Small growers and spraying contractors treat terraces, orchards and wet fields that a tractor can't enter. A maker of farm sprayers wants to sell them a four-rotor spraying drone through its dealers. One person carries it in a van or on a pick-up, opens it at the field's edge without tools, fills it, sprays, and refills within minutes.

The dealers already stock the battery packs, so these are given. The radio transmitter is also sold apart. The drone works outdoors between 0 and 40 °C, in its own mist of pesticide and liquid fertiliser, and is wiped down with wet gloves. It lands on stubble, often with a full tank. Dealers do the repairs, so worn or broken pieces must come off with ordinary hand tools.

| Need | Target or limit |
| --- | --- |
| Volume | 300 a year |
| Size class | 1,100 mm between opposite motors |
| Liquid | 6 L, 6 kg |
| Mass without battery and liquid | 5.6 kg at most |
| Battery | 22.2 V lithium polymer, up to 205 x 92 x 65 mm and 2.5 kg, 16 Ah, QS8 plug |
| Power in hover, full | 1,950 W at most |
| Full thrust | at least 1.8 times the take-off weight |
| Hover, full, on 80% of a pack | at least 7 min |
| Spraying | at least 0.8 L/min, 3 m wide from 1 m above the crop |
| Folded, standing | within 650 x 650 x 600 mm |
| Ground clearance | at least 70 mm |
| Landing, full | 3 g without damage |
| Filling opening | at least 45 mm clear |
| Works cost | 1,600 euros at most without battery, with tools written off over three years |

---

**What four rotors must lift**

The brief allows 5.6 kg of craft, 6 kg of liquid and 2.5 kg of battery: 14.1 kg. My pieces add up to 6.4 kg, so I size everything for 14.9 kg. Each rotor then carries 14.9 x 9.81 / 4 = 36.5 N in hover.

Hover power decides the propeller. Neighbouring motors stand 550 x √2 = 778 mm apart. A 692 mm propeller leaves 86 mm between discs. A 560 mm one would leave more room, but ideal hover power rises as 692/560, by 24%, and the 1,950 W would be lost.

I estimate 1.49 N m at 2,390 rpm in loaded hover, or 373 W at each shaft. The outrunner has a 72 x 20 mm stator, rated at 2.5 N m continuously and 3.1 N m at its peak. Thrust follows torque, so the peak gives 36.5 x 3.1 / 1.49 = 76 N. That is the load case for arm, hinge and body. The motor drives the propeller directly. Two 688 bearings carry the shaft, with a wave washer that preloads them by about 20 N.

**Where the arms fold**

Open, the craft is about 1.8 m across its propeller tips. Arms that fold down would run into the splayed legs, so they fold flat, round the body.

A hinge close to the body, say 150 mm from the centre, leaves a long arm. Folded by 135°, its motor mount ends 345 mm past the centre, and the craft is 690 mm wide. I put the pin at 281 mm. The arms then lie in a square round the body, and the blades turn back along them. Folded, it measures 571 x 541 x 529 mm.

Each joint is two 7075 halves, turned and then milled, with a tongue on a 5 mm coiled spring pin. An M42 x 2 collar with four rounded lugs draws their end faces together. They butt only at top and bottom, where the bending acts. At full thrust the split sees 76 N x 0.264 m = 20 N m. With the lands about 16 mm off the axis, it takes some 1.3 kN of pull to keep both shut. At a friction of 0.15 that is 8.6 N m on the collar. Round a plain 46 mm collar a wet glove, with a friction of 0.3, would have to squeeze from both sides with 8.6 / (0.3 x 0.046) = 620 N, more than most hands can, so the lugs stand out 4 mm for the fingers to push on. A lever catch would close faster, but needs more pieces and an edge for gloves to snag.

**Arms and body**

The arms are bought carbon tubes, 30 mm outside with a 1 mm wall. The worst section is the peg hole at the outer root clamp: 76 N x 0.429 m = 32.6 N m on about 575 mm³, or 57 MPa. The hole's edge sees three times that or more, as most fibres run lengthwise, so a drilled tube has to be load-tested.

Two split clamps, 41 mm apart, hold each arm. The outer one takes 76 x 470 / 41 = 871 N on two M3 bolts, each preloaded to about 1,500 N by 0.9 N m. The bolts run from a milled 6061 tray through both clamp halves to a deck, so tray and deck work as a sandwich.

Deck, battery plate and tank strips are phenolic laminate. It is routed without a mould, doesn't conduct, and serves the cost limit better than carbon sheet.

**Tank, battery and legs in one stack**

The tank could sit on top of the body, but a leak would then run into the electronics. It hangs below, with the battery between tank and body. There are 70 mm between the battery plate and the socket above it, for a 65 mm pack and its straps. A snout brings the filler out past the body, so the pack can stay in while the tank is filled.

Four legs of 18 x 1 mm aluminium tube hang from the fixed part of the arms, 204 mm from the centre. The craft therefore stands folded as well as open. The lower legs splay by 26°. In a 3 g landing each foot takes 110 N, up to 135 mm outside the upper leg, and the tank pulls down with 70 N, 36 mm inside it. Together that is 17.4 N m on 215 mm³, or 81 MPa.

The tank is rotomoulded HDPE. A blow mould costs too much for 300 a year, and welded sheet has seams to leak. The moulding closes over blind pockets for brass inserts, so no screw pierces the wall. Both necks are moulded with their threads.

The pump is 120 mm high and the tank's bottom is 154 mm above the floor. Hung wholly below, it would leave about 30 mm. Its motor stands in a niche in the tank's rear slope, and 79 mm stay clear.

**Spraying from under the rotors**

Two nozzles hang on rods under neighbouring motors, where the downwash carries the spray down. They stand 819 mm apart. At 1 m, each 110° fan covers 2 x tan 55° = 2.86 m, and together they cover 3.7 m. Each gives 0.5 L/min at 2 bar. The bought diaphragm pump is rated at 3 L/min and 4 bar.

**Making the other pieces**

Volume and cost keep moulds to the shapes that need them: blades, caps, cable grommets, tank and cover. Blades are injection moulded in glass-filled nylon, 1,200 of each hand a year. The ASA cover is vacuum formed over one raised tool, which asks for draft. Clamps, tank brackets and motor mounts are milled, and motor housings turned, from stock 6061 or 7075. The pump's hanger is laser cut and bent. Gaskets are die cut.

**Current and liquid through a folding joint**

Hover draws about 88 A and full thrust at most 243 A for seconds. The QS8 socket is rated at 110 A and 300 A. A distribution board sends 21 A in hover to each arm through an XT60 plug, rated at 30 A and 60 A.

Two 12 AWG wires and a throttle lead run inside each arm to a speed controller under its motor. A 6 mm hose joins them in the two spraying arms. They cross the fold 9 to 18 mm from its pin and lie in waves in the tubes, so that folding draws on slack. A slit rubber grommet seals each tube toward the body.

**Assembly and service**

The tray gets its sockets and board, then the arms with their drives, the deck and the electronics. Tank, battery plate, pump and legs are built as one unit, which plugs up into four sockets under the arms. Propellers go on last.

Four thumb screws free the cover. The upper clamp halves are tapped, so the arms stay held when the deck comes off. A motor mount's lid lowers on looped wires to reach the phase plugs.

**Check against the brief**

- Volume, 300 a year: the methods suit it, with injection moulds kept to blades and caps; machine hours have yet to be worked out.
- Size class: met, 1,100 mm.
- Liquid, 6 L: met; inside, the tank's straight part is 318 x 210 x 78 mm, about 5 L, and its hopper adds about 3 L.
- Empty mass: missed, 6.4 kg against 5.6. The four drives with their mounts and propellers are about 3.0 kg of it. They give 76 N each where 1.8 x 146 / 4 = 66 N would do, but their stators and magnets weigh 1.2 kg, and shortening them to suit would save only 1.2 x (1 - 66/76) = 0.16 kg and leave no spare thrust. So every piece has to be gone through for weight; would the buyer accept the excess that remains?
- Battery: met, a 205 x 92 x 65 mm pack on a 218 x 182 mm plate in a 70 mm bay.
- Hover power: 88 A x 22.2 V is about 1,950 W, with no margin, and latches and fuse will add weight and push it over. The empty mass has to come down first: at 14.1 kg in all it would be 1,950 x (14.1 / 14.9)^1.5 = 1,800 W, to be tested.
- Thrust: 4 x 76 / 146 = 2.08 by calculation; to be tested.
- Hover time: 0.8 x 16 Ah / 88 A = 8.7 min; to be tested.
- Spraying: 1.0 L/min and 3.7 m by calculation; width under downwash to be tested.
- Folded size: met, 571 x 541 x 529 mm. It opens without tools only if a gloved hand can tighten the collars, which isn't shown yet.
- Ground clearance: met, 79 mm under the pump.
- Landing: not shown. The leg tube is at 81 MPa, about a third of the yield of 6061-T6. But its saddle reaches only 11 mm each way along the arm, so its two screws are pulled with 17.4 / 0.011 = 1.6 kN, nearly all their preload. The saddle has to be longer, and is then to be tested.
- Filling opening: met, 54 mm; refilling within minutes is still to be timed.
- Mist, wiping down and 0 to 40 °C: to be tested.
- Repair with hand tools: met for blades, motors, legs and pump; a worn hinge is bonded to its tubes, so the whole arm is changed.
- Works cost: not costed yet, pieces or tools. The rotomoulded tank, phenolic sheet and pieces from stock metal serve it.

Some weak spots remain. One collar alone locks each arm, with only an O-ring against creep. Each collar needs a spring latch against unscrewing, which has yet to be worked out: it must catch at whatever angle the collar comes tight. Even on the lugs a gloved hand may not reach 1.3 kN, so their size is to be tested with wet gloves. The main supply has no fuse, since a blown one would drop the craft. A short could start a fire: the plus lead needs a fuse that carries the 243 A peak but opens on a dead short, to be tested with the pack. Room for it has yet to be found, as the lead is short and the bay has only 5 mm to spare. There is no wired stop: the pilot disarms by radio, then pulls the battery plug. Blades could start beside whoever fills the tank, so that plug must be out before anyone reaches for the filler, and a label on top of the cover, on the filler's side, says so. The tank has no baffles, so sloshing needs flight tests.

The model that follows has neither the latches nor the fuse. I will release it only with both, with every other need of the brief shown to be met, and with the empty mass either met or its excess accepted by the buyer.

design.py (build123d, millimetres) builds the pieces and their assembly, and ends with product, the parts list, where each made piece names the folder of its shop programs. Its other words: bodies: what moves as one, the first standing still; joins: how the copies of a body hold; joints: a tree, each at 0 in the pose drawn; holds_by: the pair that keeps a setting, or hand, or load; stops: copies that meet at the end of a range; couples: gears, screws, belts and cables; cables: drawn only; order: each copy with the way it comes from, and how far; show: about six seconds of the product at work; comes_out: pulls right out; carries: the load of its use; yearly: how many are made in a year; spec: the ratings, loads, sizes and flows of such a product; drives: what moves each axis; tools: tool points with their payload; balances: it walks, flies, swims or balances. Part 1 of 4:

FILE: design.py
"""Folding agricultural spraying quadcopter, 1100 mm, 6 L."""

from functools import cache
from math import acos, copysign, cos, radians, sin, sqrt, tan

from build123d import *


# Airframe. An arm's own x runs outward and its y to the left; heights on an arm count from the tube's axis.
MOTOR_R = 550
ARM_Z = 440
TUBE_D = 30
TUBE_WALL = 1
STUB_START = 71
BOND_GAP = 0.2  # on diameter, for epoxy; the tubes are ground to h9
M3_CLEAR, M4_CLEAR, M5_CLEAR = 3.4, 4.5, 5.5
LEAD_IN = 0.4
PEG_HOLE_D = 3.1  # in a tube, for the tip of an M3 screw

# Body. It is an octagon: half its size across the arm faces, and across the long sides.
BODY_ARM, BODY_SIDE, BODY_CORNER = 130, 116, 8
TRAY_Z, TRAY_H, TRAY_FLOOR = 421, 7, 1.5
TRAY_RIM, TRAY_LEDGE, TRAY_FLOOR_SIDE = 3.5, 4.5, 107
TRAY_BEVEL, TRAY_BEVEL_ANGLE = 8, 30
TRAY_RIB, TRAY_CELL_R, TRAY_BREAK = 2, 4.5, 0.3
ARM_SLOT_W, ARM_SLOT_H = 47, 44.5
GASKET_T, GASKET_SQUEEZE = 3, 1  # closed-cell foam
APRON_W, APRON_H, APRON_T, APRON_LIP = 56, 47, 1, 0.3
SILL_W, SILL_H, SILL_T, SILL_SQUEEZE = 50, 20, 4, 0.5
COVER_H, COVER_WALL, COVER_DRAFT, COVER_EDGE = 56, 1.5, 3, 5
COVER_SEAM, COVER_STEP = 48, 0.8  # the seam under the top is formed as a step
COVER_Z = TRAY_Z + TRAY_H + GASKET_T - GASKET_SQUEEZE
FLOOR_Z = TRAY_Z + TRAY_FLOOR
POST_AT, POST_D, POST_FOOT_D, POST_FOOT_H = (-92, 22), 9, 14, 2.5
POST_HOLE_D, POST_HOLE_L = 4, 8  # for an M3 heat-set insert
POST_H = COVER_Z + COVER_H - COVER_WALL - FLOOR_Z
CLAMP_X, CLAMP_W, CLAMP_T, CLAMP_BOLT_Y, CLAMP_GAP = (80, 121), 46, 6, 18.5, 0.6
CLAMP_H, CLAMP_THREAD_L = ARM_Z - FLOOR_Z, 6
DECK_Z, DECK_T, DECK_SIDE, DECK_ARM = ARM_Z + CLAMP_H, 2, 82, 125.5
DECK_WINDOW_AT, DECK_WINDOW, DECK_HOLE_D = (52, -6), (24, 32), 13  # over each arm's plug
BOARD_SIZE, BOARD_T, BOARD_CORNER, BOARD_HOLE_AT, BOARD_HOLE_D, STANDOFF_H = 76, 2, 4, 32, 3.2, 8
BOARD_Z = FLOOR_Z + STANDOFF_H
BOARD_TOP = BOARD_Z + BOARD_T
HOSE_HOLE_AT, HOSE_HOLE_D, LEAD_HOLE_D = (47.5, 7), 8, 10
GROMMETS = {8: (5, 12, 1.8), 10: (7, 13, 1.8)}  # by hole: bore, diameter and thickness of the flanges
TEE_D, TEE_REACH, TEE_HOLE_AT, TEE_PLATE, TEE_SPACER_H, CLINCH_HOLE_D = 12, 20, 10, 7, 8, 4.2
TEE_AT = (HOSE_HOLE_AT[1], HOSE_HOLE_AT[1], TRAY_Z - TEE_SPACER_H - TEE_PLATE / 2)

# Keyed plugs: width, height, and their length inside and outside the socket
SIGNAL_PLUG, BRANCH_PLUG, ARM_PLUG = (7, 4, 5, 3), (10.2, 5.2, 6, 6), (15.5, 8.2, 7.7, 11.8)
PLUG_GRIP = 0.04
ARM_SOCKET_AT, ARM_SOCKET_L, ARM_PLUG_WALL = (21, -8), 9.5, 0.8  # XT60PW, in the arm's frame
ARM_PIN_X, ARM_PINS, ARM_PIN_D, ARM_PIN_HOLE_D = 1.85, 7.2, 2.5, 2.7
BULLET_D, BULLET_L, BULLET_SLEEVE_D, BULLET_SLEEVE_L, BULLET_Y, BULLET_Z = 4, 6, 5, 8, (-6, 6, 11.5), 4.5

# Cables and hoses: their diameters, and where each lies across the arm, as (y, z)
BATTERY_WIRE, ARM_WIRE, PHASE_WIRE, SERVICE_WIRE, BRANCH_WIRE, SIGNAL_WIRE, PUMP_LEAD, HOSE, SUCTION_HOSE = 8, 4.2, 3.2, 3, 2.2, 2, 4.5, 6, 8
ENTRIES = {"plus": (-4.4, -3), "minus": (-7, -7.4), "signal": (-3, 9.5), "hose": (HOSE_HOLE_AT[1], 4.5)}  # through the grommet in the stub's mouth
GAUGES = {"plus": ARM_WIRE, "minus": ARM_WIRE, "signal": SIGNAL_WIRE, "hose": HOSE}
LANES = {"plus": -2.2, "minus": -2.2, "signal": -6, "hose": 3.2}  # through the folding joint, three diameters from its pin
SWINGS = {"plus": (9, 13), "minus": (9, 13), "signal": (8.5, 13), "hose": (-10, 18.5)}  # the slack in each tube: how far to the side, and in what bends
BUSH_T, BUSH_FLANGE, BUSH_SQUEEZE, BUSH_GRIP, BUSH_SLIT = 4, 1.5, 1, 0.3, 1
BLANK_HEAD = (8, 1.5)
TIE_Z, TIE_W, TIE_T, TIE_HEAD = 350, 2.5, 1, (5, 3.6, 4.7)

# Sockets and status lamp, in the tank's frame, which is turned 45 degrees: x toward the filler.
TANK_TURN = 45
SOCKET_Y, SOCKET_Z, SOCKET_W, SOCKET_H, SOCKET_NOSE, SOCKET_TAIL = -24, 443, 21, 10.5, 11, 9  # XT90E-M
SOCKET_FLANGE, SOCKET_HOLE_Y, SOCKET_PIN_Y = (41, 14, 2.5), 16, 5.5
SOCKET_PLAY, SOCKET_WINDOW_R = 1, 2.5
SOCKET_GASKET_T, SOCKET_GASKET_RIM, SOCKET_WALL = 2, 5, 1
UPRIGHT_X, UPRIGHT_W, UPRIGHT_H, UPRIGHT_FOOT, UPRIGHT_HOLE_X, UPRIGHT_HOLE_Y = -101.5, 43, 30, 18, 12, 14
SHEET_T, BEND_R = 2, 2
LAMP_Z, LAMP_D, LAMP_BEZEL, LAMP_L, LAMP_SEALANT = 451, 6, 8, 12, 0.3
LABEL_AT, LABEL_SIZE, LABEL_T, LABEL_R = (72, 0), (40, 90), 0.2, 4  # on the cover's top, toward the filler
INLET_MOUTH_X, INLET_SIZE, INLET_PIN_Y, INLET_DEPTH = -80, (28, 26, 13), 7.5, 14  # the battery's QS8 socket, under the tray
INLET_LUG_AT, INLET_LUG, INLET_SPACER_H = (18, 17.5), (9, 3), 5  # from its mouth; width and thickness
INLET_Z = TRAY_Z - INLET_SPACER_H - INLET_SIZE[2] / 2
BATTERY_PAD_X, LEAD_HOLE_X = -12, -14
PUMP_SOCKET_AT, PUMP_SOCKET_HOLE_D = (14, -94), 10.2  # M8 A, three poles
M8_TAIL, M8_FLANGE, M8_NUT, M8_THREAD = (10, 12), (13, 3), (12, 2.5), (8, 7, 6.5)  # across and long; the thread's length in socket and plug
M8_RING, M8_BODY_D, M8_BEND, M8_REACH = (10, 4.5), 12.5, 12.5, 24

# Avionics on the deck: (length, width, height), and where each lies in the tank's frame
CONTROLLER_SIZE, DAMPER_T, PORT_Y, PORT_H = (54, 40, 16), 3, 13, 8.5
MODULE_SIZE, MODULE_AT = (26, 40, 12), (-64, 0)
RECEIVER_SIZE, RECEIVER_AT = (42, 24, 11), (0, 66)
PUMP_ESC_SIZE, PUMP_ESC_AT = (57, 27, 12.5), (0, -66)
BRANCH_AT, BRANCH_PINS, BRANCH_H = (-37, 8.5), 5, 4  # where the power module's wires rise from the board; the pump controller's are a quarter turn on
SERVICE_PADS = ((-21.5, -27), (-21.5, -33))  # in the body's frame
GNSS_D, GNSS_H, GNSS_AT = 38, 13, (88, 6)  # under the cover's top, as far from the power wiring as the body allows

# Folding joint. Its x counts from the split.
SPLIT_X = 286
SOCKET_D = 34
INNER_L, INNER_SEAT, OUTER_L, OUTER_SEAT = 50, 15, 57, 16
SEAT_BORE = TUBE_D + BOND_GAP
THREAD_D, THREAD_PITCH, THREAD_L, THREAD_CHAMFER = 42, 2, 11, 1.3
HEAD_D, HEAD_L = 39.5, 15
PIN_AT, PIN_D, PIN_L, PIN_BORE, PIN_PRESS, PIN_SPOT_D = (-5, -15), 5, 18, 2.6, 0.04, 6  # a coiled spring pin
TONGUE_T, FORK_PLAY = 8, 0.2
TONGUE_R = HEAD_D / 2 + PIN_AT[1]
TONGUE_END_R = TONGUE_R - 0.05
FOLD = 135
FORK_DEPTH = -PIN_AT[0] + TONGUE_R * sqrt(2) + SOCKET_D / 2 + PIN_AT[1]  # its end stops the tongue at FOLD
FORK_RELIEF, HEAD_STEP_X, HEAD_STEP_Y = 4, 8.5, -7
WAY_D, WAY_FLAT, WAY_CORNER, WAY_CHAMFER = 28, PIN_AT[1] + TONGUE_R, 4, 1.2  # the cables' way through both halves
LAND_Z, LAND_RELIEF = 12, 0.3  # the halves butt only at top and bottom, where the collar's pull has most lever
INNER_SCREW_X, OUTER_SCREW_X = -42, 52
COLLAR_D, COLLAR_START, COLLAR_L, COLLAR_PLAY = 46, -10, 30, 0.2
COLLAR_THREAD_L, COLLAR_RELIEF_D, COLLAR_RELIEF_L, COLLAR_BORE = 12, 42.4, 10, 39.9
COLLAR_LUG_W, COLLAR_LUG_H, COLLAR_LUG_EDGE, COLLAR_LUG_INSET = 8, 4, 3, 2
ORING_CORD, ORING_GROOVE_D, ORING_GROOVE_W, ORING_X = 1.5, 36.5, 2, 17.5
COLLAR_END, COLLAR_LIP_D = COLLAR_START + COLLAR_L, SOCKET_D + COLLAR_PLAY
COLLAR_TRAVEL = OUTER_SCREW_X - 1.5 - COLLAR_END

# Motor mount. Its x counts from the motor's axis.
MOUNT_W, MOUNT_REAR, MOUNT_NOSE, MOUNT_TOP, MOUNT_BOTTOM, MOUNT_CORNER = 54, -55, 41, 19, -17, 3
MOUNT_WALL, MOUNT_ROOF, MOUNT_REAR_WALL, MOUNT_INSIDE_R = 1.2, 2.5, 2, 4.5
SLEEVE_END, SLEEVE_SEAT, SLEEVE_BORE, SLEEVE_WAY, SLEEVE_SCREW_X, SLEEVE_BLEND = -95, -54, 30.1, 26, -75, 5
LUG_L, LUG_W, LUG_BOTTOM, LUG_R, LUG_BLEND, LUG_SCREW_Z, LUG_SPOT_D = 8, 12, -24, 3.5, 6.5, -20, 6
SLIT_W, SLIT_SAW_D, SLIT_SAW_AT = 1.2, 40, (-76, -33)
VENT_X, VENT_Z, VENT_L, VENT_W = (8, -27), (9, 3.5, -2, -7.5), 28, 2.5
LID_SCREWS, LID_BOSS_R, LID_THREAD_L = ((-50.5, 22.5), (-50.5, -22.5), (26, 22.5), (26, -22.5)), 3.5, 7.5
NOSE_WINDOW, REAR_WINDOW, SIDE_WINDOW = (26, 0, 12, 30), (-35, 0, 24, 36), (0, 19.5, 14, 8)  # x, y, length, width
WINDOW_R = 3.5
ESC_SIZE, ESC_X, ESC_WINDOW = (54, 34, 11), -18, (44, 24)  # its case is cooled through the lid
ROD_X, ROD_D, ROD_WALL, ROD_END_Z = 29, 18, 1, 221
ROD_SOCKET_D, ROD_SOCKET_L, ROD_SOCKET_FLOOR, ROD_WAY = 21, 50, 6, 8
ROD_SCREW_R, ROD_PEG_Z, ROD_BOND_GAP = 7.5, -40, 0.2
LID_T = 1.5
LID_BOTTOM = MOUNT_BOTTOM - LID_T
ROD_L = ARM_Z + LID_BOTTOM - ROD_SOCKET_FLOOR - ROD_END_Z
NOZZLE_L, NOZZLE_D, NOZZLE_CAP_D, NOZZLE_CAP_L, NOZZLE_SPIGOT_L = 53, 20, 25, 18, 14
NOZZLE_PLAY, NOZZLE_SCREW_Z, NOZZLE_THREAD_L = 0.3, 7, 3.6
VALVE_D, VALVE_REACH, VALVE_Z, VALVE_RIBS = 22, 24, -17, 12
VALVE_TURNS = (135, 45)  # on each spraying arm, so that both fans lie on the line from nozzle to nozzle

# Motor. Heights count from the mount's top.
MOTOR_D, MOTOR_H = 80, 41
MOTOR_PILOT_D, MOTOR_PILOT_H, PILOT_PLAY, MOTOR_PCD = 20, 1.5, 0.1, 32
FOOT_D, FOOT_H, BASE_FLOOR, SKIRT_TOP, SKIRT_WALL = 40, 4, 1.5, 9.5, 1.2
BASE_HUB_TOP, BASE_SHOULDER_D, BASE_TUBE_D, BASE_TOP = 7.5, 24, 21, 32
BASE_VENT_R, BASE_VENT_W, BASE_VENT_ARC, BASE_HOLE_R, BASE_HOLE_D = 28.5, 13, 44, 15.5, 6
SHAFT_D, BEARING_D, BEARING_W, BEARING_INNER_D, BEARING_OUTER_BORE, BEARING_WAY = 8, 16, 5, 10.6, 11, 14  # 688ZZ
BEARING_SEATS = (BEARING_D - 0.01, BEARING_D + 0.01)  # the lower is N7, a light press; the upper is H7, and floats
WAVE_D, WAVE_BORE, WAVE_T, WAVE_H, WAVE_SQUEEZE, WAVES = 15.6, 12.8, 0.25, 0.9, 0.35, 3  # preloads both bearings
BEARING_DEPTHS = (BEARING_W, BEARING_W + WAVE_H)
BEARING_Z = (-MOTOR_PILOT_H, BASE_TOP - BEARING_W)
SPACER_D, SPACER_BORE, SPACER_L = 10, 8.1, BEARING_Z[1] - BEARING_Z[0] - BEARING_W  # between the inner rings
SHAFT_END = BEARING_Z[0] + 0.3  # short of the bearing, so that the washer clamps the inner rings
STATOR_D, STATOR_Z, STATOR_H, STATOR_YOKE_D, STATOR_TEETH, TOOTH_W, SHOE_T, SHOE_W = 72, 10.5, 20, 59, 36, 1.9, 0.7, 4.6
YOKE_T, STATOR_HUB_D, STATOR_SPOKES, SPOKE_W, SPOKE_BLEND = 1.5, 23.5, 6, 1.2, 1
COIL_W, COIL_END, COIL_FROM, COIL_TO, LINKS_FROM, LINKS_TO = 4.9, 2, 29.7, 35.1, 25.5, 31
RING_D, RING_WALL, RING_H, MAGNETS, MAGNET_T, MAGNET_W = 78, 1.2, 21, 42, 1.3, 4.4
RING_Z = STATOR_Z + (STATOR_H - RING_H) / 2
BELL_Z, BELL_BORE, BELL_ROOF, BELL_EDGE = 10, 77.4, 1.2, 0.8
BELL_VENTS, BELL_VENT_Z, BELL_VENT_W, BELL_SAW_D, BELL_SAW_R = 8, (32, 34.2, 36.4), 1, 40, 55
SEAT_D, SEAT_H, SEAT_PCD = 34, 8.5, 22
SEAT_Z = MOTOR_H + SEAT_H
SHAFT_PRESS_D, SHAFT_PRESS, SHAFT_HEAD_D, SHAFT_HEAD_H, SHAFT_PLAY, SHAFT_THREAD_L, SHAFT_HOLE_L = 10, 0.03, 12, 2, 0.01, 10, 44

# Propeller
PIVOT_R, PIVOT_D = 28, 5
PIVOT_SHOULDER = 15  # it ends inside the lower plate, so that the nut sets the blade's friction
HUB_T, HUB_MID_R, HUB_END_R, HUB_SLOT = 4, 14, 9, (17, 4.2, 9, 4)
ROOT_D, ROOT_T, WASHER_T, PIVOT_PLAY = 18, 6, 1, 0.1
HUB_GAP = ROOT_T + 2 * WASHER_T
# Along the blade from its pivot: leading edge, trailing edge, thickness, thickness at the edges, pitch in degrees, rise of the chord's middle
BLADE_ROWS = (
    (10, 9, -9, 6, 6, 0, 0),
    (18, 14, -15, 5.4, 3.4, 5, 0),
    (30, 17, -24, 4.6, 1.5, 12, 0.5),
    (50, 18, -30, 4, 0.9, 15.5, 1.5),
    (75, 18, -32.5, 3.7, 0.9, 16, 2.5),
    (105, 18, -33, 3.4, 0.9, 16, 2.5),
    (140, 18, -33, 3.1, 0.9, 15.5, 3),
    (180, 18, -31, 2.8, 0.9, 15, 3.5),
    (220, 18, -28, 2.4, 0.9, 14, 4),
    (260, 18, -24.5, 2.1, 0.9, 13, 4.5),
    (295, 17.5, -20.5, 1.7, 0.9, 12, 5),
    (322, 16.5, -16.5, 1.5, 0.9, 11, 5.5),
)
FOIL = ((0, 0), (0.08, 0.62), (0.3, 1), (0.65, 0.68), (1, 0))  # share of the chord, share of the thickness
FOIL_ABOVE, BLADE_L, TIP_R = 0.85, 318, 8
BLADE_SWING = (-100, 100)

# Legs
LEG_X, LEG_D, LEG_WALL, LEG_KNEE_Z, LEG_SPLAY, LEG_BEND_R = 204, 18, 1, 280, 26, 45
LEG_SOCKET_D, LEG_SOCKET_BOTTOM, LEG_SEAT, LEG_BOLT_Z, LEG_PLAY = 22, -52, -19, -40, 0.2
SADDLE_BOLT_Y, SADDLE_EAR_R, SADDLE_EAR_BOTTOM, SADDLE_SLOPE_Y = 20.5, 5, -8, 13
STRAP_W, STRAP_WALL, STRAP_EAR_H, STRAP_BLEND = 12, 2.5, 6.3, 2
PLUG_HEAD, PLUG_L, PLUG_SQUEEZE = 3, 11, 0.8
LEG_UPPER = ARM_Z + LEG_SEAT - LEG_KNEE_Z
LEG_LOWER = (LEG_KNEE_Z - LEG_D / 2 * sin(radians(LEG_SPLAY))) / cos(radians(LEG_SPLAY)) - PLUG_HEAD
BRACKET_T, BRACKET_D, BRACKET_REACH, BRACKET_TAB_W, BRACKET_BLEND = 10, 22, 36, 10, 3
BRACKET_SLIT_W, BRACKET_JAW_T, BRACKET_JAW_L, BRACKET_SCREW_X, BRACKET_PLAY = 2, 4, 19, -14, 0.05
BRACKET_JAW_Y, BRACKET_SLIT_Y = BRACKET_TAB_W / 2 + BRACKET_JAW_T, (BRACKET_TAB_W - BRACKET_SLIT_W) / 2

# Tank, in its own frame, with z = 0 on its top. Rows are (z, x0, x1, half width) of the flats, inside the edge radius.
TANK_Z, TANK_WALL = 319, 2
TANK_R, EAR_R, TANK_BLEND, RECESS_EDGE, GROOVE_EDGE = 8, 6, 3, 6, 4
TANK_ROWS = ((-8, -153, 153, 99), (-80, -153, 153, 99), (-157, -86, 86, 44))
BULGE_ROWS = ((-47, -46, 46, 143), (-80, -46, 46, 143), (-148, -46, 46, 44))
TANK_BOTTOM = TANK_ROWS[-1][0] - TANK_R
INSERT_L, INSERT_WALL = {3: 5, 4: 8, 5: 7}, 0.5  # heat-set inserts by thread, and how far their hole lies outside it
POCKET_SPARE, POCKET_EDGE = 1.5, 1.2  # each insert's blind pocket is moulded on a pin, and the wall closes over it
NICHE_GAP, NICHE_DRAFT, NICHE_EDGE = 3, 1, 4  # round the pump's motor
RECESS_ROWS = ((10, -142, 142, 55), (1, -133, 133, 46))
GROOVE_Y, GROOVE_ROWS = 52, ((10, -190, -112, 8), (-6, -190, -120, 1))
EAR_AT, EAR_L, EAR_TIP, EAR_H = (LEG_X - BRACKET_REACH) / sqrt(2), 30, 134, 18
SNOUT_W, SNOUT_TOP, SNOUT_ROOT, SNOUT_KNEE, SNOUT_BLENDS = 62, -1, (140, -46), (220, -16), (20, 40)
BOWL_D = 75  # the snout's round end, under the filler
NECK_D, NECK_CREST_D, NECK_PITCH = 66.9, 69.3, 25.4 / 6  # both necks have the SP-400 70 mm closure thread
NECK_L, NECK_EDGE, NECK_BLEND, NECK_WAY, NECK_THREAD_Z = 33, 2, 1, 54, -3.5
RIDGE_TURNS, RIDGE_CREST, RIDGE_FLANK, RIDGE_PLAY = 1.5, 0.8, 30, 0.1
FILLER_X, FILLER_TOP = 238, SNOUT_TOP + NECK_L
DRAIN_X, DRAIN_END = 39, TANK_BOTTOM - NECK_L
CAP_D, CAP_H, CAP_WALL, CAP_EDGE, CAP_DRAFT = 76, 36, 2.5, 5, 0.75
CAP_DEPTH = CAP_H - CAP_WALL
CAP_FLUTES, CAP_FLUTE_D, CAP_FLUTE_DEPTH, CAP_FLUTE_L = 20, 4, 0.9, 26
CAP_DISH_D, CAP_DISH_DEPTH = 48, 0.8
CAP_VENT_D, BILL_SQUEEZE, BILL_HEAD_D, BILL_BARB_D, BILL_L = 4, 0.5, 7, 5.5, 6
OUTLET_D, OUTLET_PITCH, OUTLET_BOSS_D, OUTLET_BOSS_H = 9.73, 0.907, 15, 3.5  # G1/8
SEAL_D, SEAL_BORE, SEAL_T, SEAL_SQUEEZE = 64, 54, 2, 0.3
SEAL_RING, SEAL_STRETCH = 1.5, 0.6  # the gasket is stretched over a ring in the cap
CAP_BORE, CAP_CREST_D = 69.6, 67.9  # under its top; its thread is shallow enough to strip off the core
STRAINER_D, STRAINER_H, STRAINER_FLOOR = 30, 20, 5
ELBOW_DROP, ELBOW_REACH, ELBOW_THREAD_L, ELBOW_TURN = 11, 22, 10, 215

# Battery plate on its rails
PLATE_X, LAMINATE_T = -39, 2
STRIP_L, STRIP_W, STRIP_WAIST, STRIP_PAD_L, STRIP_Y = 218, 30, 20, 26, 84
RAIL_L, RAIL_W, RAIL_H, RAIL_Y, RAIL_SCREW_X, RAIL_STUD_X, RAIL_FLOOR = 212, 10, 10, 85, 66, 99, 2.5
RAIL_POCKETS, RAIL_POCKET_W, RAIL_POCKET_FLOOR = ((0, 116), (-83.5, 19), (83.5, 19)), 7.6, 1.2
RAIL_SEAT, RAIL_HOLE_D = (9.5, 8), 5.5  # room for the scatter of the tank's inserts
PLATE_REAR, PLATE_FRONT, PLATE_W, PLATE_CORNER = -106, 112, 182, 4
SLOT_X, SLOT_Y, SLOT_L, SLOT_W = (-56, -6, 38, 86), (5, 21, 37, 45, 53, 61), 28, 3
STRAP_SLOT_Y, STRAP_SLOT_L = 73, 34
GRIP_X, GRIP_D, GRIP_RIM, GRIP_WINDOW_R = -94, 26, 5, 2
GRIP_WINDOWS = (((-99, 19), (-99, 50), (-84, 19)), ((-97, 72), (-82, 72), (-82, 44)))
STUD_D, STUD_L, PLATE_PLAY, THUMB_HOLE_D = 4, 2.5, 1.3, 4  # the plate fits rails that stand a little wide or narrow
MOUTH_X, MOUTH_W, PRONG_X, PRONG_R = 103, 8, 106, 1  # each stud's slot flares on its inner side

# Pump, in the tank's frame
PUMP_X, PUMP_Z = -110, 79
PUMP_HEAD, PUMP_CASE, PUMP_MOTOR_D, PUMP_MOTOR_H = (34, 34, 22), (50, 50, 52), 40, 46
PUMP_LUG, PUMP_LUG_X = (14, 64, 22), 3  # across the top of its case
PUMP_PORT_X, PUMP_PORT_Z, PUMP_PORT_D, PUMP_PORT_L = (-13, 5), 35, 11, 25  # outlet and inlet
PUMP_SCREWS = ((-15, 44), (15, 44), (-15, 60), (15, 60))  # across, up
PUMP_THREAD_L, PUMP_SHAFT_L, PUMP_CRANK_Z = 7, 70, 22
PUMP_CASE_TOP = PUMP_HEAD[2] + PUMP_CASE[2]
HANGER_W, HANGER_LEG_W, HANGER_DROP, HANGER_EAR_L, HANGER_EAR_W, HANGER_CORNER = 104, 48, 42, 13, 18, 3
HANGER_TIE_AT, HANGER_TIE_D = (-7, 44), 4
HANGER_L, HANGER_NOSE_W, HANGER_WINDOW = 42, 64, (24, 16, 32)  # the window's place, length and width
HANGER_HOLES, HANGER_HOLE_D = ((14, -36), (14, 36), (34, -25), (34, 25)), 5
HANGER_X = PUMP_X + PUMP_CASE[0] / 2

# Standard fasteners by thread: head diameter and height; nut across flats and height; size of the hex key
BUTTON_HEAD = {3: (5.7, 1.65), 4: (7.6, 2.2), 5: (9.5, 2.75)}  # ISO 7380
CAP_HEAD = {3: (5.5, 3), 4: (7, 4)}  # ISO 4762
LOCK_NUT = {3: (5.5, 2.4, 4), 4: (7, 3.2, 5)}  # ISO 10511
SHOULDER_SCREW = {4: (7, 1.5, 7, 3), 5: (8, 1.5, 9, 4)}  # by shoulder: length of thread and of its neck; head diameter and height
HEX_KEY = {3: 2, 4: 2.5, 5: 3}

UP = (Align.CENTER, Align.CENTER, Align.MIN)
DOWN = (Align.CENTER, Align.CENTER, Align.MAX)
FROM_LEFT = (Align.MIN, Align.CENTER)
QUARTERS = (0, 90, 180, 270)


def turned(point, degrees):
    """A point turned about the upright axis."""
    c, s = cos(radians(degrees)), sin(radians(degrees))
    return (point[0] * c - point[1] * s, point[0] * s + point[1] * c, *point[2:])


def octagon(arm, side, corner, turn=0):
    """The body's outline, with its arm faces on x and y unless it is turned."""
    half = side * sqrt(2) - arm
    with BuildSketch() as outline:
        Polygon(*[turned((arm, y), a + turn) for a in QUARTERS for y in (-half, half)], align=None)
        fillet(outline.vertices(), corner)
    return outline.sketch


def section(points, plane=Plane.XZ):
    """Half the section of a round piece."""
    with BuildSketch(plane) as half:
        Polygon(*points, align=None)
    return half.sketch


def corners(sketch, *points):
    """The sketch's vertices that lie nearest to these points."""
    return [sketch.vertices().sort_by_distance((*p, 0))[0] for p in points]


CLAMP_BOLTS = [turned((x, y), a) for a in QUARTERS for x in CLAMP_X for y in (-CLAMP_BOLT_Y, CLAMP_BOLT_Y)]
BOARD_HOLES = [turned((BOARD_HOLE_AT, BOARD_HOLE_AT), a) for a in QUARTERS]
POSTS = [turned(POST_AT, TANK_TURN + a) for a in QUARTERS]
ROOT_PEGS = [turned((x, 0), a) for a in QUARTERS for x in CLAMP_X]
SPRAY_ARMS, DRY_ARMS = (0, 3), (1, 2)
HOSE_HOLES = [turned(HOSE_HOLE_AT, QUARTERS[k]) for k in SPRAY_ARMS]
TEE_HOLES = [(TEE_AT[0] + x, TEE_AT[1] + TEE_HOLE_AT) for x in (-TEE_HOLE_AT, TEE_HOLE_AT)]
UPRIGHT_HOLES = [turned((UPRIGHT_X + UPRIGHT_HOLE_X, SOCKET_Y + y), TANK_TURN) for y in (-UPRIGHT_HOLE_Y, UPRIGHT_HOLE_Y)]
INLET_HOLES, LEAD_HOLES, BATTERY_PADS = ([turned((x, side * y), TANK_TURN) for side in (-1, 1)] for x, y in ((INLET_MOUTH_X + INLET_LUG_AT[0], INLET_LUG_AT[1]), (LEAD_HOLE_X, INLET_PIN_Y), (BATTERY_PAD_X, INLET_PIN_Y)))
MODULE_PADS, PUMP_PADS = ([turned((BRANCH_AT[0], BRANCH_AT[1] + side * BRANCH_PINS / 2), TANK_TURN + a) for side in (-1, 1)] for a in QUARTERS[:2])
ARM_PIN_HOLES = [turned((ARM_SOCKET_AT[0] + ARM_PIN_X, ARM_SOCKET_AT[1] + side * ARM_PINS / 2), a) for a in QUARTERS for side in (-1, 1)]
PUMP_SOCKET_HOLE = turned(PUMP_SOCKET_AT, TANK_TURN)
TRAY_HOLES = CLAMP_BOLTS + ROOT_PEGS + BOARD_HOLES + POSTS + UPRIGHT_HOLES
MOTOR_HOLES = [turned((MOTOR_PCD / 2, 0), 45 + a) for a in QUARTERS]
BASE_HOLES = [turned((BASE_HOLE_R, 0), a) for a in QUARTERS]
SEAT_HOLES = [turned((SEAT_PCD / 2, 0), 45 + a) for a in QUARTERS]
EAR_INSERTS = [turned((EAR_AT, -EAR_AT), a) for a in QUARTERS]
RAIL_INSERTS = [(PLATE_X + x, y) for y in (-RAIL_Y, RAIL_Y) for x in (-RAIL_SCREW_X, RAIL_SCREW_X)]
PLATE_SLOTS = [(x, side * y) for x in SLOT_X for side in (1, -1) for y in SLOT_Y]
STRAP_SLOTS = [(x, side * STRAP_SLOT_Y) for side in (1, -1) for x in SLOT_X]
PUMP_INSERTS = [(HANGER_X + x, y) for x, y in HANGER_HOLES]
POCKETS = [(*at, z, thread) for places, z, thread in ((EAR_INSERTS, -EAR_H, 5), (RAIL_INSERTS, 0, 4), (PUMP_INSERTS, TANK_BOTTOM, 4)) for at in places]
ROD_HOLES = [turned((ROD_SCREW_R, 0), 45 + a) for a in QUARTERS]


# Body


def tray_floor():
    """The sunk floor: a seat for each arm, which runs out through the rim, and five cells. The seats' walls run on as ribs and cross in the middle."""
    pitch = ARM_SLOT_W + TRAY_RIB
    with BuildSketch() as floor:
        Rectangle(2 * TRAY_FLOOR_SIDE, 2 * TRAY_FLOOR_SIDE, rotation=TANK_TURN)
        with PolarLocations(0, 4):
            Rectangle(BODY_ARM + ARM_SLOT_W / 2, ARM_SLOT_W, align=FROM_LEFT)
        with PolarLocations(pitch / 2, 4):
            Rectangle(TRAY_RIB, 3 * BODY_ARM, mode=Mode.SUBTRACT)
        fillet(floor.vertices(), TRAY_CELL_R)
    return floor.sketch


def make_centre_tray():
    rise = TRAY_BEVEL * tan(radians(TRAY_BEVEL_ANGLE))
    with BuildPart() as tray:
        extrude(octagon(BODY_ARM, BODY_SIDE, BODY_CORNER), TRAY_H)
        for a in QUARTERS:
            bevel = section([(BODY_SIDE - TRAY_BEVEL, 0), (BODY_SIDE + TRAY_BEVEL, 0), (BODY_SIDE + TRAY_BEVEL, 2 * rise)], Plane.XZ.rotated((0, 0, TANK_TURN + a)))
            extrude(bevel, BODY_SIDE, both=True, mode=Mode.SUBTRACT)
            edge = section([(BODY_ARM - TRAY_BREAK, 0), (BODY_ARM + TRAY_BREAK, 0), (BODY_ARM + TRAY_BREAK, 2 * TRAY_BREAK)], Plane.XZ.rotated((0, 0, a)))
            extrude(edge, ARM_SLOT_W, both=True, mode=Mode.SUBTRACT)
        with BuildSketch(Plane.XY.offset(TRAY_LEDGE)):
            add(octagon(BODY_ARM - TRAY_RIM, BODY_SIDE - TRAY_RIM, BODY_CORNER - TRAY_RIM))
        extrude(amount=TRAY_H, mode=Mode.SUBTRACT)
        with BuildSketch(Plane.XY.offset(TRAY_FLOOR)):
            add(tray_floor())
        extrude(amount=TRAY_H, mode=Mode.SUBTRACT)
        chamfer(tray.edges().filter_by_position(Axis.Z, TRAY_FLOOR - 0.01, TRAY_FLOOR + 0.01).filter_by(lambda edge: max(map(abs, edge.center())) > BODY_ARM - 0.01), TRAY_BREAK)
        with Locations(*TRAY_HOLES):
            Hole(M3_CLEAR / 2)
        with Locations(*TEE_HOLES, *INLET_HOLES):
            Hole(CLINCH_HOLE_D / 2)
        with Locations(*HOSE_HOLES):
            Hole(HOSE_HOLE_D / 2)
        with Locations(*LEAD_HOLES):
            Hole(LEAD_HOLE_D / 2)
        with Locations(PUMP_SOCKET_HOLE):
            Hole(PUMP_SOCKET_HOLE_D / 2)
    return tray.part


def make_rim_gasket():
    with BuildPart() as gasket:
        with BuildSketch():
            add(octagon(BODY_ARM, BODY_SIDE, BODY_CORNER))
            add(octagon(BODY_ARM - TRAY_RIM, BODY_SIDE - TRAY_RIM, BODY_CORNER - TRAY_RIM), mode=Mode.SUBTRACT)
            with Locations((ARM_SLOT_W / 2, ARM_SLOT_W / 2)):
                Rectangle(BODY_ARM, BODY_ARM, align=Align.MIN, mode=Mode.INTERSECT)
        extrude(amount=GASKET_T)
    return gasket.part


def cover_form(inset):
    """The cover as a solid, in the tank's frame, so far inside its skin."""
    lean, seam = tan(radians(COVER_DRAFT)), COVER_SEAM - inset * tan(radians(22.5))
    with BuildPart() as form:
        for z, step in ((0, 0), (seam, 0), (seam + COVER_STEP, COVER_STEP), (COVER_H - inset, COVER_STEP)):
            inward = inset + step + z * lean
            with BuildSketch(Plane.XY.offset(z)):
                add(octagon(BODY_ARM - inward, BODY_SIDE - inward, BODY_CORNER + 1 - inward, TANK_TURN))
        loft(ruled=True)
        fillet(form.edges().group_by(Axis.Z)[-1], COVER_EDGE - inset)
    return form.part


WINDOW_PLACE = Pos(-BODY_SIDE + COVER_WALL + (SOCKET_Z - COVER_Z) * tan(radians(COVER_DRAFT)), SOCKET_Y, SOCKET_Z - COVER_Z) * Rot(0, 90 + COVER_DRAFT, 0) * Rot(0, 0, 90)
LAMP_PLACE = Pos(0, -BODY_SIDE + (LAMP_Z - COVER_Z) * tan(radians(COVER_DRAFT)), LAMP_Z - COVER_Z) * Rot(90 - COVER_DRAFT, 0, 0)


def make_cover():
    with BuildPart() as cover:
        add(cover_form(0))
        add(cover_form(COVER_WALL), mode=Mode.SUBTRACT)
        with PolarLocations(BODY_ARM, 4, TANK_TURN):
            Box(20, ARM_SLOT_W, ARM_SLOT_H, align=UP, mode=Mode.SUBTRACT)
        with BuildSketch(Plane.YZ.offset(-BODY_SIDE)):
            with Locations((SOCKET_Y, SOCKET_Z - COVER_Z)):
                RectangleRounded(SOCKET_W + SOCKET_PLAY, SOCKET_H + SOCKET_PLAY, SOCKET_WINDOW_R)
        extrude(amount=10, both=True, mode=Mode.SUBTRACT)
        with Locations(LAMP_PLACE):
            Cylinder(LAMP_D / 2, 10, mode=Mode.SUBTRACT)
    return cover.part


def make_slot_apron():
    """Stuck inside the cover, it shuts an arm's slot against spray and lies on the tube."""
    axis, notch = ARM_Z - COVER_Z, TUBE_D - 2 * APRON_LIP
    with BuildPart() as apron:
        with BuildSketch():
            Rectangle(APRON_W, APRON_H, align=(Align.CENTER, Align.MIN))
            with Locations((0, axis)):
                Circle(notch / 2, mode=Mode.SUBTRACT)
                Rectangle(notch, axis, align=(Align.CENTER, Align.MAX), mode=Mode.SUBTRACT)
        extrude(amount=APRON_T)
    return apron.part


def make_arm_sill():
    """Stuck on the outer clamp, it shuts the gap between the tray's floor, the tube and the apron."""
    with BuildPart() as sill:
        with BuildSketch():
            with Locations((0, -CLAMP_H)):
                Rectangle(SILL_W, SILL_H, align=(Align.CENTER, Align.MIN))
            Circle(TUBE_D / 2 - SILL_SQUEEZE, mode=Mode.SUBTRACT)
            Rectangle(TUBE_D - 2 * SILL_SQUEEZE, SILL_H, align=(Align.CENTER, Align.MIN), mode=Mode.SUBTRACT)
        extrude(amount=SILL_T)
    return sill.part


def make_socket_gasket():
    """Stuck inside the cover's window, it lies on the rim of the service socket."""
    with BuildPart() as gasket:
        with BuildSketch():
            RectangleRounded(SOCKET_W + 2 * SOCKET_GASKET_RIM, SOCKET_H + 2 * SOCKET_GASKET_RIM, SOCKET_GASKET_RIM)
            RectangleRounded(SOCKET_W - 2 * SOCKET_WALL, SOCKET_H - 2 * SOCKET_WALL, SOCKET_WINDOW_R - SOCKET_WALL, mode=Mode.SUBTRACT)
        extrude(amount=SOCKET_GASKET_T)
    return gasket.part


def make_cover_post():
    with BuildPart() as post:
        Cylinder(POST_D / 2, POST_H, align=UP)
        chamfer(post.edges().group_by(Axis.Z)[0], LEAD_IN)
        with Locations((0, 0, POST_H)):
            Cylinder(POST_FOOT_D / 2, POST_FOOT_H, align=DOWN)
        Cylinder(POST_HOLE_D / 2, POST_HOLE_L, align=UP, mode=Mode.SUBTRACT)
    return post.part


def clamp_half(thread_l):
    """One half of a split clamp; the tube runs along z and the half lies on +y."""
    with BuildPart() as clamp:
        with BuildSketch() as outline:
            with Locations((0, CLAMP_GAP / 2)):
                Rectangle(CLAMP_W, CLAMP_H - CLAMP_GAP / 2, align=(Align.CENTER, Align.MIN))
            chamfer(outline.vertices(), 0.8)
            Circle(TUBE_D / 2, mode=Mode.SUBTRACT)
        extrude(amount=CLAMP_T / 2, both=True)
        with Locations(Plane.XZ):
            with Locations((-CLAMP_BOLT_Y, 0), (CLAMP_BOLT_Y, 0)):
                Hole(1.5)
                Cylinder(M3_CLEAR / 2, CLAMP_H - thread_l, align=DOWN, mode=Mode.SUBTRACT)
    return clamp.part


def make_root_clamp():
    """The screw that holds it on the tray pegs the tube, and so sets the arm's reach and roll."""
    with BuildPart() as clamp:
        add(clamp_half(0))
        with Locations(Plane.XZ):
            Hole(1.5)
    return clamp.part


def make_root_cap():
    """The upper half is tapped, so that the arms stay clamped while the deck is lifted off the board."""
    return clamp_half(CLAMP_THREAD_L)


def make_deck():
    with BuildPart() as deck:
        with BuildSketch() as outline:
            Rectangle(2 * DECK_SIDE, 2 * DECK_SIDE, rotation=TANK_TURN)
            Rectangle(2 * DECK_ARM, CLAMP_W + 2)
            Rectangle(CLAMP_W + 2, 2 * DECK_ARM)
            fillet(outline.vertices(), 4)
            with PolarLocations(0, 4), Locations(DECK_WINDOW_AT):
                RectangleRounded(*DECK_WINDOW, 5, mode=Mode.SUBTRACT)
            with Locations(*[turned(BRANCH_AT, TANK_TURN + a) for a in QUARTERS[:2]]):
                Circle(DECK_HOLE_D / 2, mode=Mode.SUBTRACT)
            with PolarLocations(sum(CLAMP_X) / 2, 4):
                RectangleRounded(26, 26, 5, mode=Mode.SUBTRACT)
            with Locations(*CLAMP_BOLTS):
                Circle(M3_CLEAR / 2, mode=Mode.SUBTRACT)
        extrude(amount=DECK_T)
    return deck.part


def make_distribution_board():
    with BuildPart() as board:
        with BuildSketch():
            RectangleRounded(BOARD_SIZE, BOARD_SIZE, BOARD_CORNER)
            with Locations(*BOARD_HOLES):
                Circle(BOARD_HOLE_D / 2, mode=Mode.SUBTRACT)
            with Locations(*ARM_PIN_HOLES):
                Circle(ARM_PIN_HOLE_D / 2, mode=Mode.SUBTRACT)
        extrude(amount=BOARD_T)
    return board.part


def angle_section(along_x, along_z):
    """A bent angle with its outer corner at the origin."""
    with BuildSketch(Plane.XZ) as angle:
        Polygon((0, 0), (along_x, 0), (along_x, SHEET_T), (SHEET_T, SHEET_T), (SHEET_T, along_z), (0, along_z), align=None)
        fillet(corners(angle, (SHEET_T, SHEET_T)), BEND_R)
        fillet(corners(angle, (0, 0)), BEND_R + SHEET_T)
    return angle.sketch


def make_socket_bracket():
    with BuildPart() as bracket:
        extrude(angle_section(UPRIGHT_FOOT, UPRIGHT_H), UPRIGHT_W / 2, both=True)
        with Locations((UPRIGHT_HOLE_X, -UPRIGHT_HOLE_Y), (UPRIGHT_HOLE_X, UPRIGHT_HOLE_Y)):
            Hole(M3_CLEAR / 2)
        with BuildSketch(Plane.YZ):
            with Locations((0, SOCKET_Z - FLOOR_Z)):
                RectangleRounded(SOCKET_W + SOCKET_PLAY / 2, SOCKET_H + SOCKET_PLAY / 2, 2)
                with GridLocations(2 * SOCKET_HOLE_Y, 0, 2, 1):
                    Circle(M3_CLEAR / 2)
        extrude(amount=SHEET_T, mode=Mode.SUBTRACT)
    return bracket.part


def make_service_socket():
    width, height, thick = SOCKET_FLANGE
    with BuildPart() as socket:
        with BuildSketch(Plane.YZ):
            RectangleRounded(width, height, 3)
            with GridLocations(2 * SOCKET_HOLE_Y, 0, 2, 1):
                Circle(1.5, mode=Mode.SUBTRACT)
        extrude(amount=thick)
        with BuildSketch(Plane.YZ.offset(SOCKET_TAIL)):
            RectangleRounded(SOCKET_W, SOCKET_H, SOCKET_WINDOW_R)
        extrude(amount=-SOCKET_TAIL - SOCKET_NOSE - SHEET_T)
        with BuildSketch(Plane.YZ.offset(-SOCKET_NOSE - SHEET_T)):
            RectangleRounded(SOCKET_W - 2 * SOCKET_WALL, SOCKET_H - 2 * SOCKET_WALL, SOCKET_WINDOW_R - SOCKET_WALL)
            with GridLocations(2 * SOCKET_PIN_Y, 0, 2, 1):
                Circle(2.25, mode=Mode.SUBTRACT)
        extrude(amount=10, mode=Mode.SUBTRACT)
    return socket.part


def keyed(width, height):
    """The section of a plug that goes in one way only; it looks along x."""
    with BuildSketch(Plane.YZ) as outline:
        Rectangle(width, height)
        chamfer(outline.vertices().group_by(Axis.X)[0], height / 4)
    return outline.sketch

def make_battery_socket():
    length, width, height = INLET_SIZE
    with BuildPart() as socket:
        extrude(keyed(width, height), length)
        extrude(keyed(width - 2 * SOCKET_WALL, height - 2 * SOCKET_WALL), INLET_DEPTH, mode=Mode.SUBTRACT)
        with Locations(Plane.YZ.offset(INLET_DEPTH)), GridLocations(2 * INLET_PIN_Y, 0, 2, 1):
            Cylinder(4, INLET_DEPTH - 2, align=DOWN)
        with BuildSketch(Plane.XY.offset(height / 2)):
            with Locations((INLET_LUG_AT[0], 0)):
                SlotCenterToCenter(2 * INLET_LUG_AT[1], INLET_LUG[0], rotation=90)
                with GridLocations(0, 2 * INLET_LUG_AT[1], 1, 2):
                    Circle(1.6, mode=Mode.SUBTRACT)
        extrude(amount=-INLET_LUG[1])
    return socket.part


def make_plug(size, grip=PLUG_GRIP):
    width, height, inside, outside = size
    with BuildPart() as plug:
        extrude(keyed(width, height), outside)
        extrude(keyed(width + grip, height + grip), -inside)
    return plug.part


def arm_socket_nose(grip=0):
    return keyed(*[size - 2 * ARM_PLUG_WALL + grip for size in ARM_PLUG[:2]])


def make_arm_socket():
    with BuildPart() as socket:
        extrude(keyed(*ARM_PLUG[:2]), -ARM_SOCKET_L)
        extrude(arm_socket_nose(PLUG_GRIP), ARM_PLUG[2])
        with Locations((ARM_PIN_X - ARM_SOCKET_L, 0)), GridLocations(0, ARM_PINS, 1, 2):
            Cylinder(ARM_PIN_D / 2, ARM_PLUG[1] / 2 + BOARD_T + 1, align=DOWN)
    return socket.part


def make_arm_plug():
    with BuildPart() as plug:
        extrude(keyed(*ARM_PLUG[:2]), sum(ARM_PLUG[2:]))
        extrude(arm_socket_nose(), ARM_PLUG[2], mode=Mode.SUBTRACT)
    return plug.part


def make_phase_plug():
    with BuildPart() as plug:
        with Locations(Plane.YZ):
            Cylinder(BULLET_SLEEVE_D / 2, BULLET_SLEEVE_L, align=UP)
            Cylinder((BULLET_D + PLUG_GRIP) / 2, BULLET_L, align=DOWN)
    return plug.part


def make_pump_socket():
    with BuildPart() as socket:
        Cylinder(M8_FLANGE[0] / 2, M8_FLANGE[1], align=UP)
        Cylinder(M8_TAIL[0] / 2, M8_TAIL[1], align=DOWN)
        with Locations((0, 0, M8_FLANGE[1])):
            Cylinder(M8_THREAD[0] / 2, M8_THREAD[1], align=DOWN, mode=Mode.SUBTRACT)
    return socket.part


def make_pump_plug():
    """An angled plug; its coupling ring screws into the socket."""
    with BuildPart() as plug:
        with Locations((0, 0, M8_RING[1])):
            Cylinder(M8_BODY_D / 2, M8_BEND + M8_BODY_D / 2 - M8_RING[1], align=UP)
        fillet(plug.edges().group_by(Axis.Z)[-1], 3)
        Cylinder(M8_RING[0] / 2, M8_RING[1], align=UP)
        Cylinder(M8_THREAD[0] / 2, M8_THREAD[2], align=DOWN)
        with Locations(Plane.YZ.shift_origin((0, 0, M8_BEND))):
            Cone(M8_BODY_D / 2 - 1, PUMP_LEAD / 2 + 1.5, M8_REACH, align=UP)
    return plug.part


def make_status_lamp():
    with BuildPart() as lamp:
        Cylinder(LAMP_BEZEL / 2, 1.2, align=UP)
        fillet(lamp.edges().group_by(Axis.Z)[-1], 1)
        Cylinder(LAMP_D / 2 - 0.02, LAMP_L, align=DOWN)
    return lamp.part


def make_warning_label():
    with BuildPart() as label:
        with BuildSketch():
            RectangleRounded(*LABEL_SIZE, LABEL_R)
        extrude(amount=LABEL_T)
    return label.part


def make_module(size, plug=None, *ports):
    """A cased electronic unit, with a socket for this plug at each port."""
    length, width, height = size
    sockets = [port * make_plug(plug, 0) for port in ports]
    with BuildPart() as case:
        with BuildSketch():
            RectangleRounded(length, width, 3)
        extrude(amount=height)
        chamfer(case.edges().group_by(Axis.Z)[-1], 1)
        for socket in sockets:
            add(socket, mode=Mode.SUBTRACT)
    return case.part


def port(size, way, aside, height):
    """A place on a module's side that looks outward, so many degrees from its x."""
    return Rot(0, 0, way) * Pos(size[way // 90 % 2] / 2, aside, height)


# The flight controller's ports: four throttles, satellite receiver, power module, radio receiver, pump controller, lamp
PORTS = [port(CONTROLLER_SIZE, way, aside, PORT_H - DAMPER_T) for way, aside in ((0, -PORT_Y), (0, PORT_Y), (180, -PORT_Y), (180, PORT_Y), (0, 0), (180, 0), (90, 0), (270, PORT_Y), (270, 0))]
MODULE_PORT, PUMP_ESC_PORT = port(MODULE_SIZE, 0, BRANCH_AT[1], BRANCH_H), port(PUMP_ESC_SIZE, 90, BRANCH_AT[1], BRANCH_H)


def make_satellite_receiver():
    with BuildPart() as case:
        Cylinder(GNSS_D / 2, GNSS_H, align=UP)
        fillet(case.edges().group_by(Axis.Z)[-1], 4)
    return case.part


def make_damper_pad():
    with BuildPart() as pad:
        with BuildSketch():
            RectangleRounded(CONTROLLER_SIZE[0] - 4, CONTROLLER_SIZE[1] - 4, 3)
            RectangleRounded(CONTROLLER_SIZE[0] - 24, CONTROLLER_SIZE[1] - 24, 3, mode=Mode.SUBTRACT)
        extrude(amount=DAMPER_T)
    return pad.part


def make_hose_tee():
    with BuildPart() as tee:
        with BuildSketch():
            with Locations((0, TEE_HOLE_AT / 2)):
                RectangleRounded(2 * TEE_HOLE_AT + 8, TEE_HOLE_AT + 8, 4)
        extrude(amount=TEE_PLATE / 2, both=True)
        with Locations(Plane.YZ, -Plane.YZ, Plane.XZ):
            Cylinder(TEE_D / 2, TEE_REACH, align=UP)
            Cylinder(2, TEE_REACH, align=UP, mode=Mode.SUBTRACT)
            with Locations((0, 0, TEE_REACH)):
                Cylinder(3.05, 14, align=DOWN, mode=Mode.SUBTRACT)
        with Locations((0, TEE_HOLE_AT)), GridLocations(2 * TEE_HOLE_AT, 0, 2, 1):
            Hole(1.6)
    return tee.part


def make_grommet(hole):
    bore, across, flange = GROMMETS[hole]
    with BuildPart() as grommet:
        with Locations((0, 0, -flange / 2), (0, 0, TRAY_FLOOR + flange / 2)):
            Cylinder(across / 2, flange)
        fillet(grommet.edges(), flange / 3)
        Cylinder(hole / 2, TRAY_FLOOR, align=UP)
        Hole(bore / 2)
    return grommet.part


# Arms


def make_carbon_tube(length, *pegs):
    """pegs: how far along each hole lies, and how far round from the top."""
    with BuildPart() as tube:
        with BuildSketch(Plane.YZ):
            Circle(TUBE_D / 2)
            Circle(TUBE_D / 2 - TUBE_WALL, mode=Mode.SUBTRACT)
        extrude(amount=length)
        with Locations(*[Location((x, 0, 0), (turn, 0, 0)) for x, turn in pegs]):
            Cylinder(PEG_HOLE_D / 2, TUBE_D, align=UP, mode=Mode.SUBTRACT)
    return tube.part


def make_cable_grommet():
    """The wires are laid in through its slits, which close as it is squeezed into the stub's mouth; it then grips and seals them."""
    with BuildPart() as grommet:
        Cylinder(TUBE_D / 2, BUSH_FLANGE, align=DOWN)
        Cylinder(TUBE_D / 2 - TUBE_WALL + BUSH_SQUEEZE / 2, BUSH_T, align=UP)
        chamfer(grommet.edges().group_by(Axis.Z)[-1], BUSH_SQUEEZE)
        with BuildSketch():
            for lane, at in ENTRIES.items():
                with Locations(at):
                    Circle((GAUGES[lane] - BUSH_GRIP) / 2)
            for lane, toward in (("plus", "minus"), ("signal", None), ("hose", None)):
                way = Vector(ENTRIES[toward]) - Vector(ENTRIES[lane]) if toward else Vector(ENTRIES[lane])
                with Locations(ENTRIES[lane]):
                    Rectangle(TUBE_D, BUSH_SLIT, rotation=way.get_signed_angle(Vector(1, 0)), align=FROM_LEFT)
        extrude(amount=BUSH_T, both=True, mode=Mode.SUBTRACT)
    return grommet.part


def make_blanking_plug():
    with BuildPart() as plug:
        Cylinder(BLANK_HEAD[0] / 2, BLANK_HEAD[1], align=DOWN)
        Cylinder(HOSE / 2, 2 * BUSH_T, align=UP)
        chamfer(plug.edges().group_by(Axis.Z)[-1], LEAD_IN)
    return plug.part


def cable_way():
    """The way through a hinge half, flat on the pin's side."""
    with BuildSketch(Plane.YZ) as way:
        Circle(WAY_D / 2)
        with Locations((WAY_FLAT, 0)):
            Rectangle(WAY_D, WAY_D, align=FROM_LEFT, mode=Mode.INTERSECT)
        fillet(way.vertices().group_by(Axis.X)[0], WAY_CORNER)
    return way.sketch


# Turned outlines as (x, radius)
INNER_OUTSIDE = [(-INNER_L, SOCKET_D / 2 - LEAD_IN), (-INNER_L + LEAD_IN, SOCKET_D / 2), (-THREAD_L, SOCKET_D / 2), (-THREAD_L, THREAD_D / 2 - THREAD_CHAMFER), (-THREAD_L + THREAD_CHAMFER, THREAD_D / 2), (-THREAD_CHAMFER, THREAD_D / 2), (0, THREAD_D / 2 - THREAD_CHAMFER)]
INNER_INSIDE = [(-INNER_L, SEAT_BORE / 2 + LEAD_IN), (-INNER_L + LEAD_IN, SEAT_BORE / 2), (-INNER_SEAT, SEAT_BORE / 2), (-INNER_SEAT, 0)]
OUTER_OUTSIDE = [(OUTER_L, SOCKET_D / 2 - 0.7), (OUTER_L - 2, SOCKET_D / 2), (HEAD_L, SOCKET_D / 2), (HEAD_L, HEAD_D / 2), (PIN_AT[0] - TONGUE_R - 1, HEAD_D / 2)]
OUTER_INSIDE = [(OUTER_L, SEAT_BORE / 2 + LEAD_IN), (OUTER_L - LEAD_IN, SEAT_BORE / 2), (OUTER_SEAT, SEAT_BORE / 2), (OUTER_SEAT, 0)]


def make_inner_hinge():
    with BuildPart() as half:
        revolve(section([*INNER_OUTSIDE, (0, 0), *INNER_INSIDE[::-1]], Plane.XY), Axis.X)
        extrude(cable_way(), -INNER_SEAT, mode=Mode.SUBTRACT)
        chamfer(half.faces().sort_by(Axis.X)[-1].inner_wires()[0].edges(), WAY_CHAMFER)
        with Locations((0, -THREAD_D / 2)):
            Box(2 * FORK_DEPTH, THREAD_D, TONGUE_T + FORK_PLAY, mode=Mode.SUBTRACT)
        relief = section([(0, -THREAD_D / 2), (0, -THREAD_D / 2 + FORK_RELIEF), (-FORK_RELIEF, -THREAD_D / 2)], Plane.XY)
        extrude(relief, THREAD_D, both=True, mode=Mode.SUBTRACT)
        with Locations((*PIN_AT, PIN_L / 2)):
            Cylinder(PIN_SPOT_D / 2, THREAD_D, align=UP, mode=Mode.SUBTRACT)
            Hole(PIN_D / 2)
        with Locations((INNER_SCREW_X, 0)):
            Cylinder(1.5, SOCKET_D, align=UP, mode=Mode.SUBTRACT)
    return half.part


def make_outer_hinge():
    with BuildPart() as half:
        revolve(section([*OUTER_OUTSIDE, (OUTER_OUTSIDE[-1][0], 0), *OUTER_INSIDE[::-1]], Plane.XY), Axis.X)
        with Locations((0, 0)):
            Box(HEAD_L, HEAD_D, HEAD_D, align=(Align.MAX, Align.CENTER, Align.CENTER), mode=Mode.SUBTRACT)
        with Locations((0, HEAD_STEP_Y, TONGUE_T / 2 + HEAD_D / 2), (0, HEAD_STEP_Y, -TONGUE_T / 2 - HEAD_D / 2)):
            Box(HEAD_STEP_X, HEAD_D, HEAD_D, align=(Align.MIN, Align.MAX, Align.CENTER), mode=Mode.SUBTRACT)
        Box(LAND_RELIEF, HEAD_D, 2 * LAND_Z, align=(Align.MIN, Align.MIN, Align.CENTER), mode=Mode.SUBTRACT)
        with BuildPart(mode=Mode.SUBTRACT):
            revolve(section([(0, 0), (0, WAY_D / 2 + WAY_CHAMFER), (WAY_CHAMFER, WAY_D / 2), (WAY_CHAMFER, 0)], Plane.XY), Axis.X)
            split(bisect_by=Plane.ZX.offset(HEAD_STEP_Y))
        add(tongue())
        extrude(cable_way(), OUTER_SEAT, mode=Mode.SUBTRACT)
        with Locations(PIN_AT):
            Hole(PIN_D / 2)
        with Locations((OUTER_SCREW_X, 0)):
            Cylinder(1.5, SOCKET_D, align=UP, mode=Mode.SUBTRACT)
    return half.part


def tongue():
    """What is left of the turned head in front of the outer half's face."""
    with BuildPart() as lug:
        with BuildSketch():
            with Locations(PIN_AT):
                Circle(TONGUE_END_R)
                Rectangle(-PIN_AT[0], 2 * TONGUE_R, align=FROM_LEFT)
        extrude(amount=TONGUE_T / 2, both=True)
        Cylinder(HEAD_D / 2, 2 * HEAD_L, rotation=(0, 90, 0), mode=Mode.INTERSECT)
    return lug.part


COLLAR_OUTSIDE = [(COLLAR_START, COLLAR_D / 2 - 0.5), (COLLAR_START + 0.5, COLLAR_D / 2), (COLLAR_END - 1, COLLAR_D / 2), (COLLAR_END, COLLAR_D / 2 - 1)]


def collar_lug():
    """A rounded lug, sloped at both ends; its foot lies inside the collar's wall."""
    foot, top, slope = COLLAR_D / 2 - 1, COLLAR_D / 2 + COLLAR_LUG_H, COLLAR_LUG_H + 2
    start, end = COLLAR_START + COLLAR_LUG_INSET, COLLAR_END - COLLAR_LUG_INSET
    with BuildPart() as lug:
        with BuildSketch(Plane.YZ.offset(COLLAR_START)):
            with Locations((top, 0)):
                RectangleRounded(2 * (top - foot), COLLAR_LUG_W, COLLAR_LUG_EDGE, align=(Align.MAX, Align.CENTER))
        extrude(amount=COLLAR_L)
        side = section([(start, foot), (start + slope, foot + slope), (end - slope, foot + slope), (end, foot)], Plane.XY)
        extrude(side, COLLAR_LUG_W, both=True, mode=Mode.INTERSECT)
    return lug.part


def make_lock_collar():
    """Four lugs on its outside give a wet glove its hold."""
    lug = collar_lug()
    thread_end, relief_end = COLLAR_START + COLLAR_THREAD_L, COLLAR_START + COLLAR_THREAD_L + COLLAR_RELIEF_L
    inside = [(COLLAR_START, THREAD_D / 2), (thread_end, THREAD_D / 2), (thread_end, COLLAR_RELIEF_D / 2), (relief_end, COLLAR_RELIEF_D / 2), (relief_end, COLLAR_BORE / 2),
              (HEAD_L, COLLAR_BORE / 2), (HEAD_L, COLLAR_LIP_D / 2 + LEAD_IN), (HEAD_L + LEAD_IN, COLLAR_LIP_D / 2), (COLLAR_END, COLLAR_LIP_D / 2)]
    with BuildPart() as collar:
        revolve(section(COLLAR_OUTSIDE + inside[::-1], Plane.XY), Axis.X)
        with Locations(*[Location((0, 0, 0), (a, 0, 0)) for a in QUARTERS]):
            add(lug)
        with Locations((ORING_X, 0)):
            Cylinder(ORING_GROOVE_D / 2, ORING_GROOVE_W, rotation=(0, 90, 0), mode=Mode.SUBTRACT)
    return collar.part


def make_oring():
    with BuildPart() as ring:
        Torus((SOCKET_D + ORING_CORD) / 2, ORING_CORD / 2)
    return ring.part


def make_hinge_pin():
    """It springs out in both halves, and its friction holds a folded arm."""
    with BuildPart() as pin:
        Cylinder((PIN_D + PIN_PRESS) / 2, PIN_L, align=UP)
        chamfer(pin.edges().filter_by(GeomType.CIRCLE), LEAD_IN)
        Hole(PIN_BORE / 2)
    return pin.part
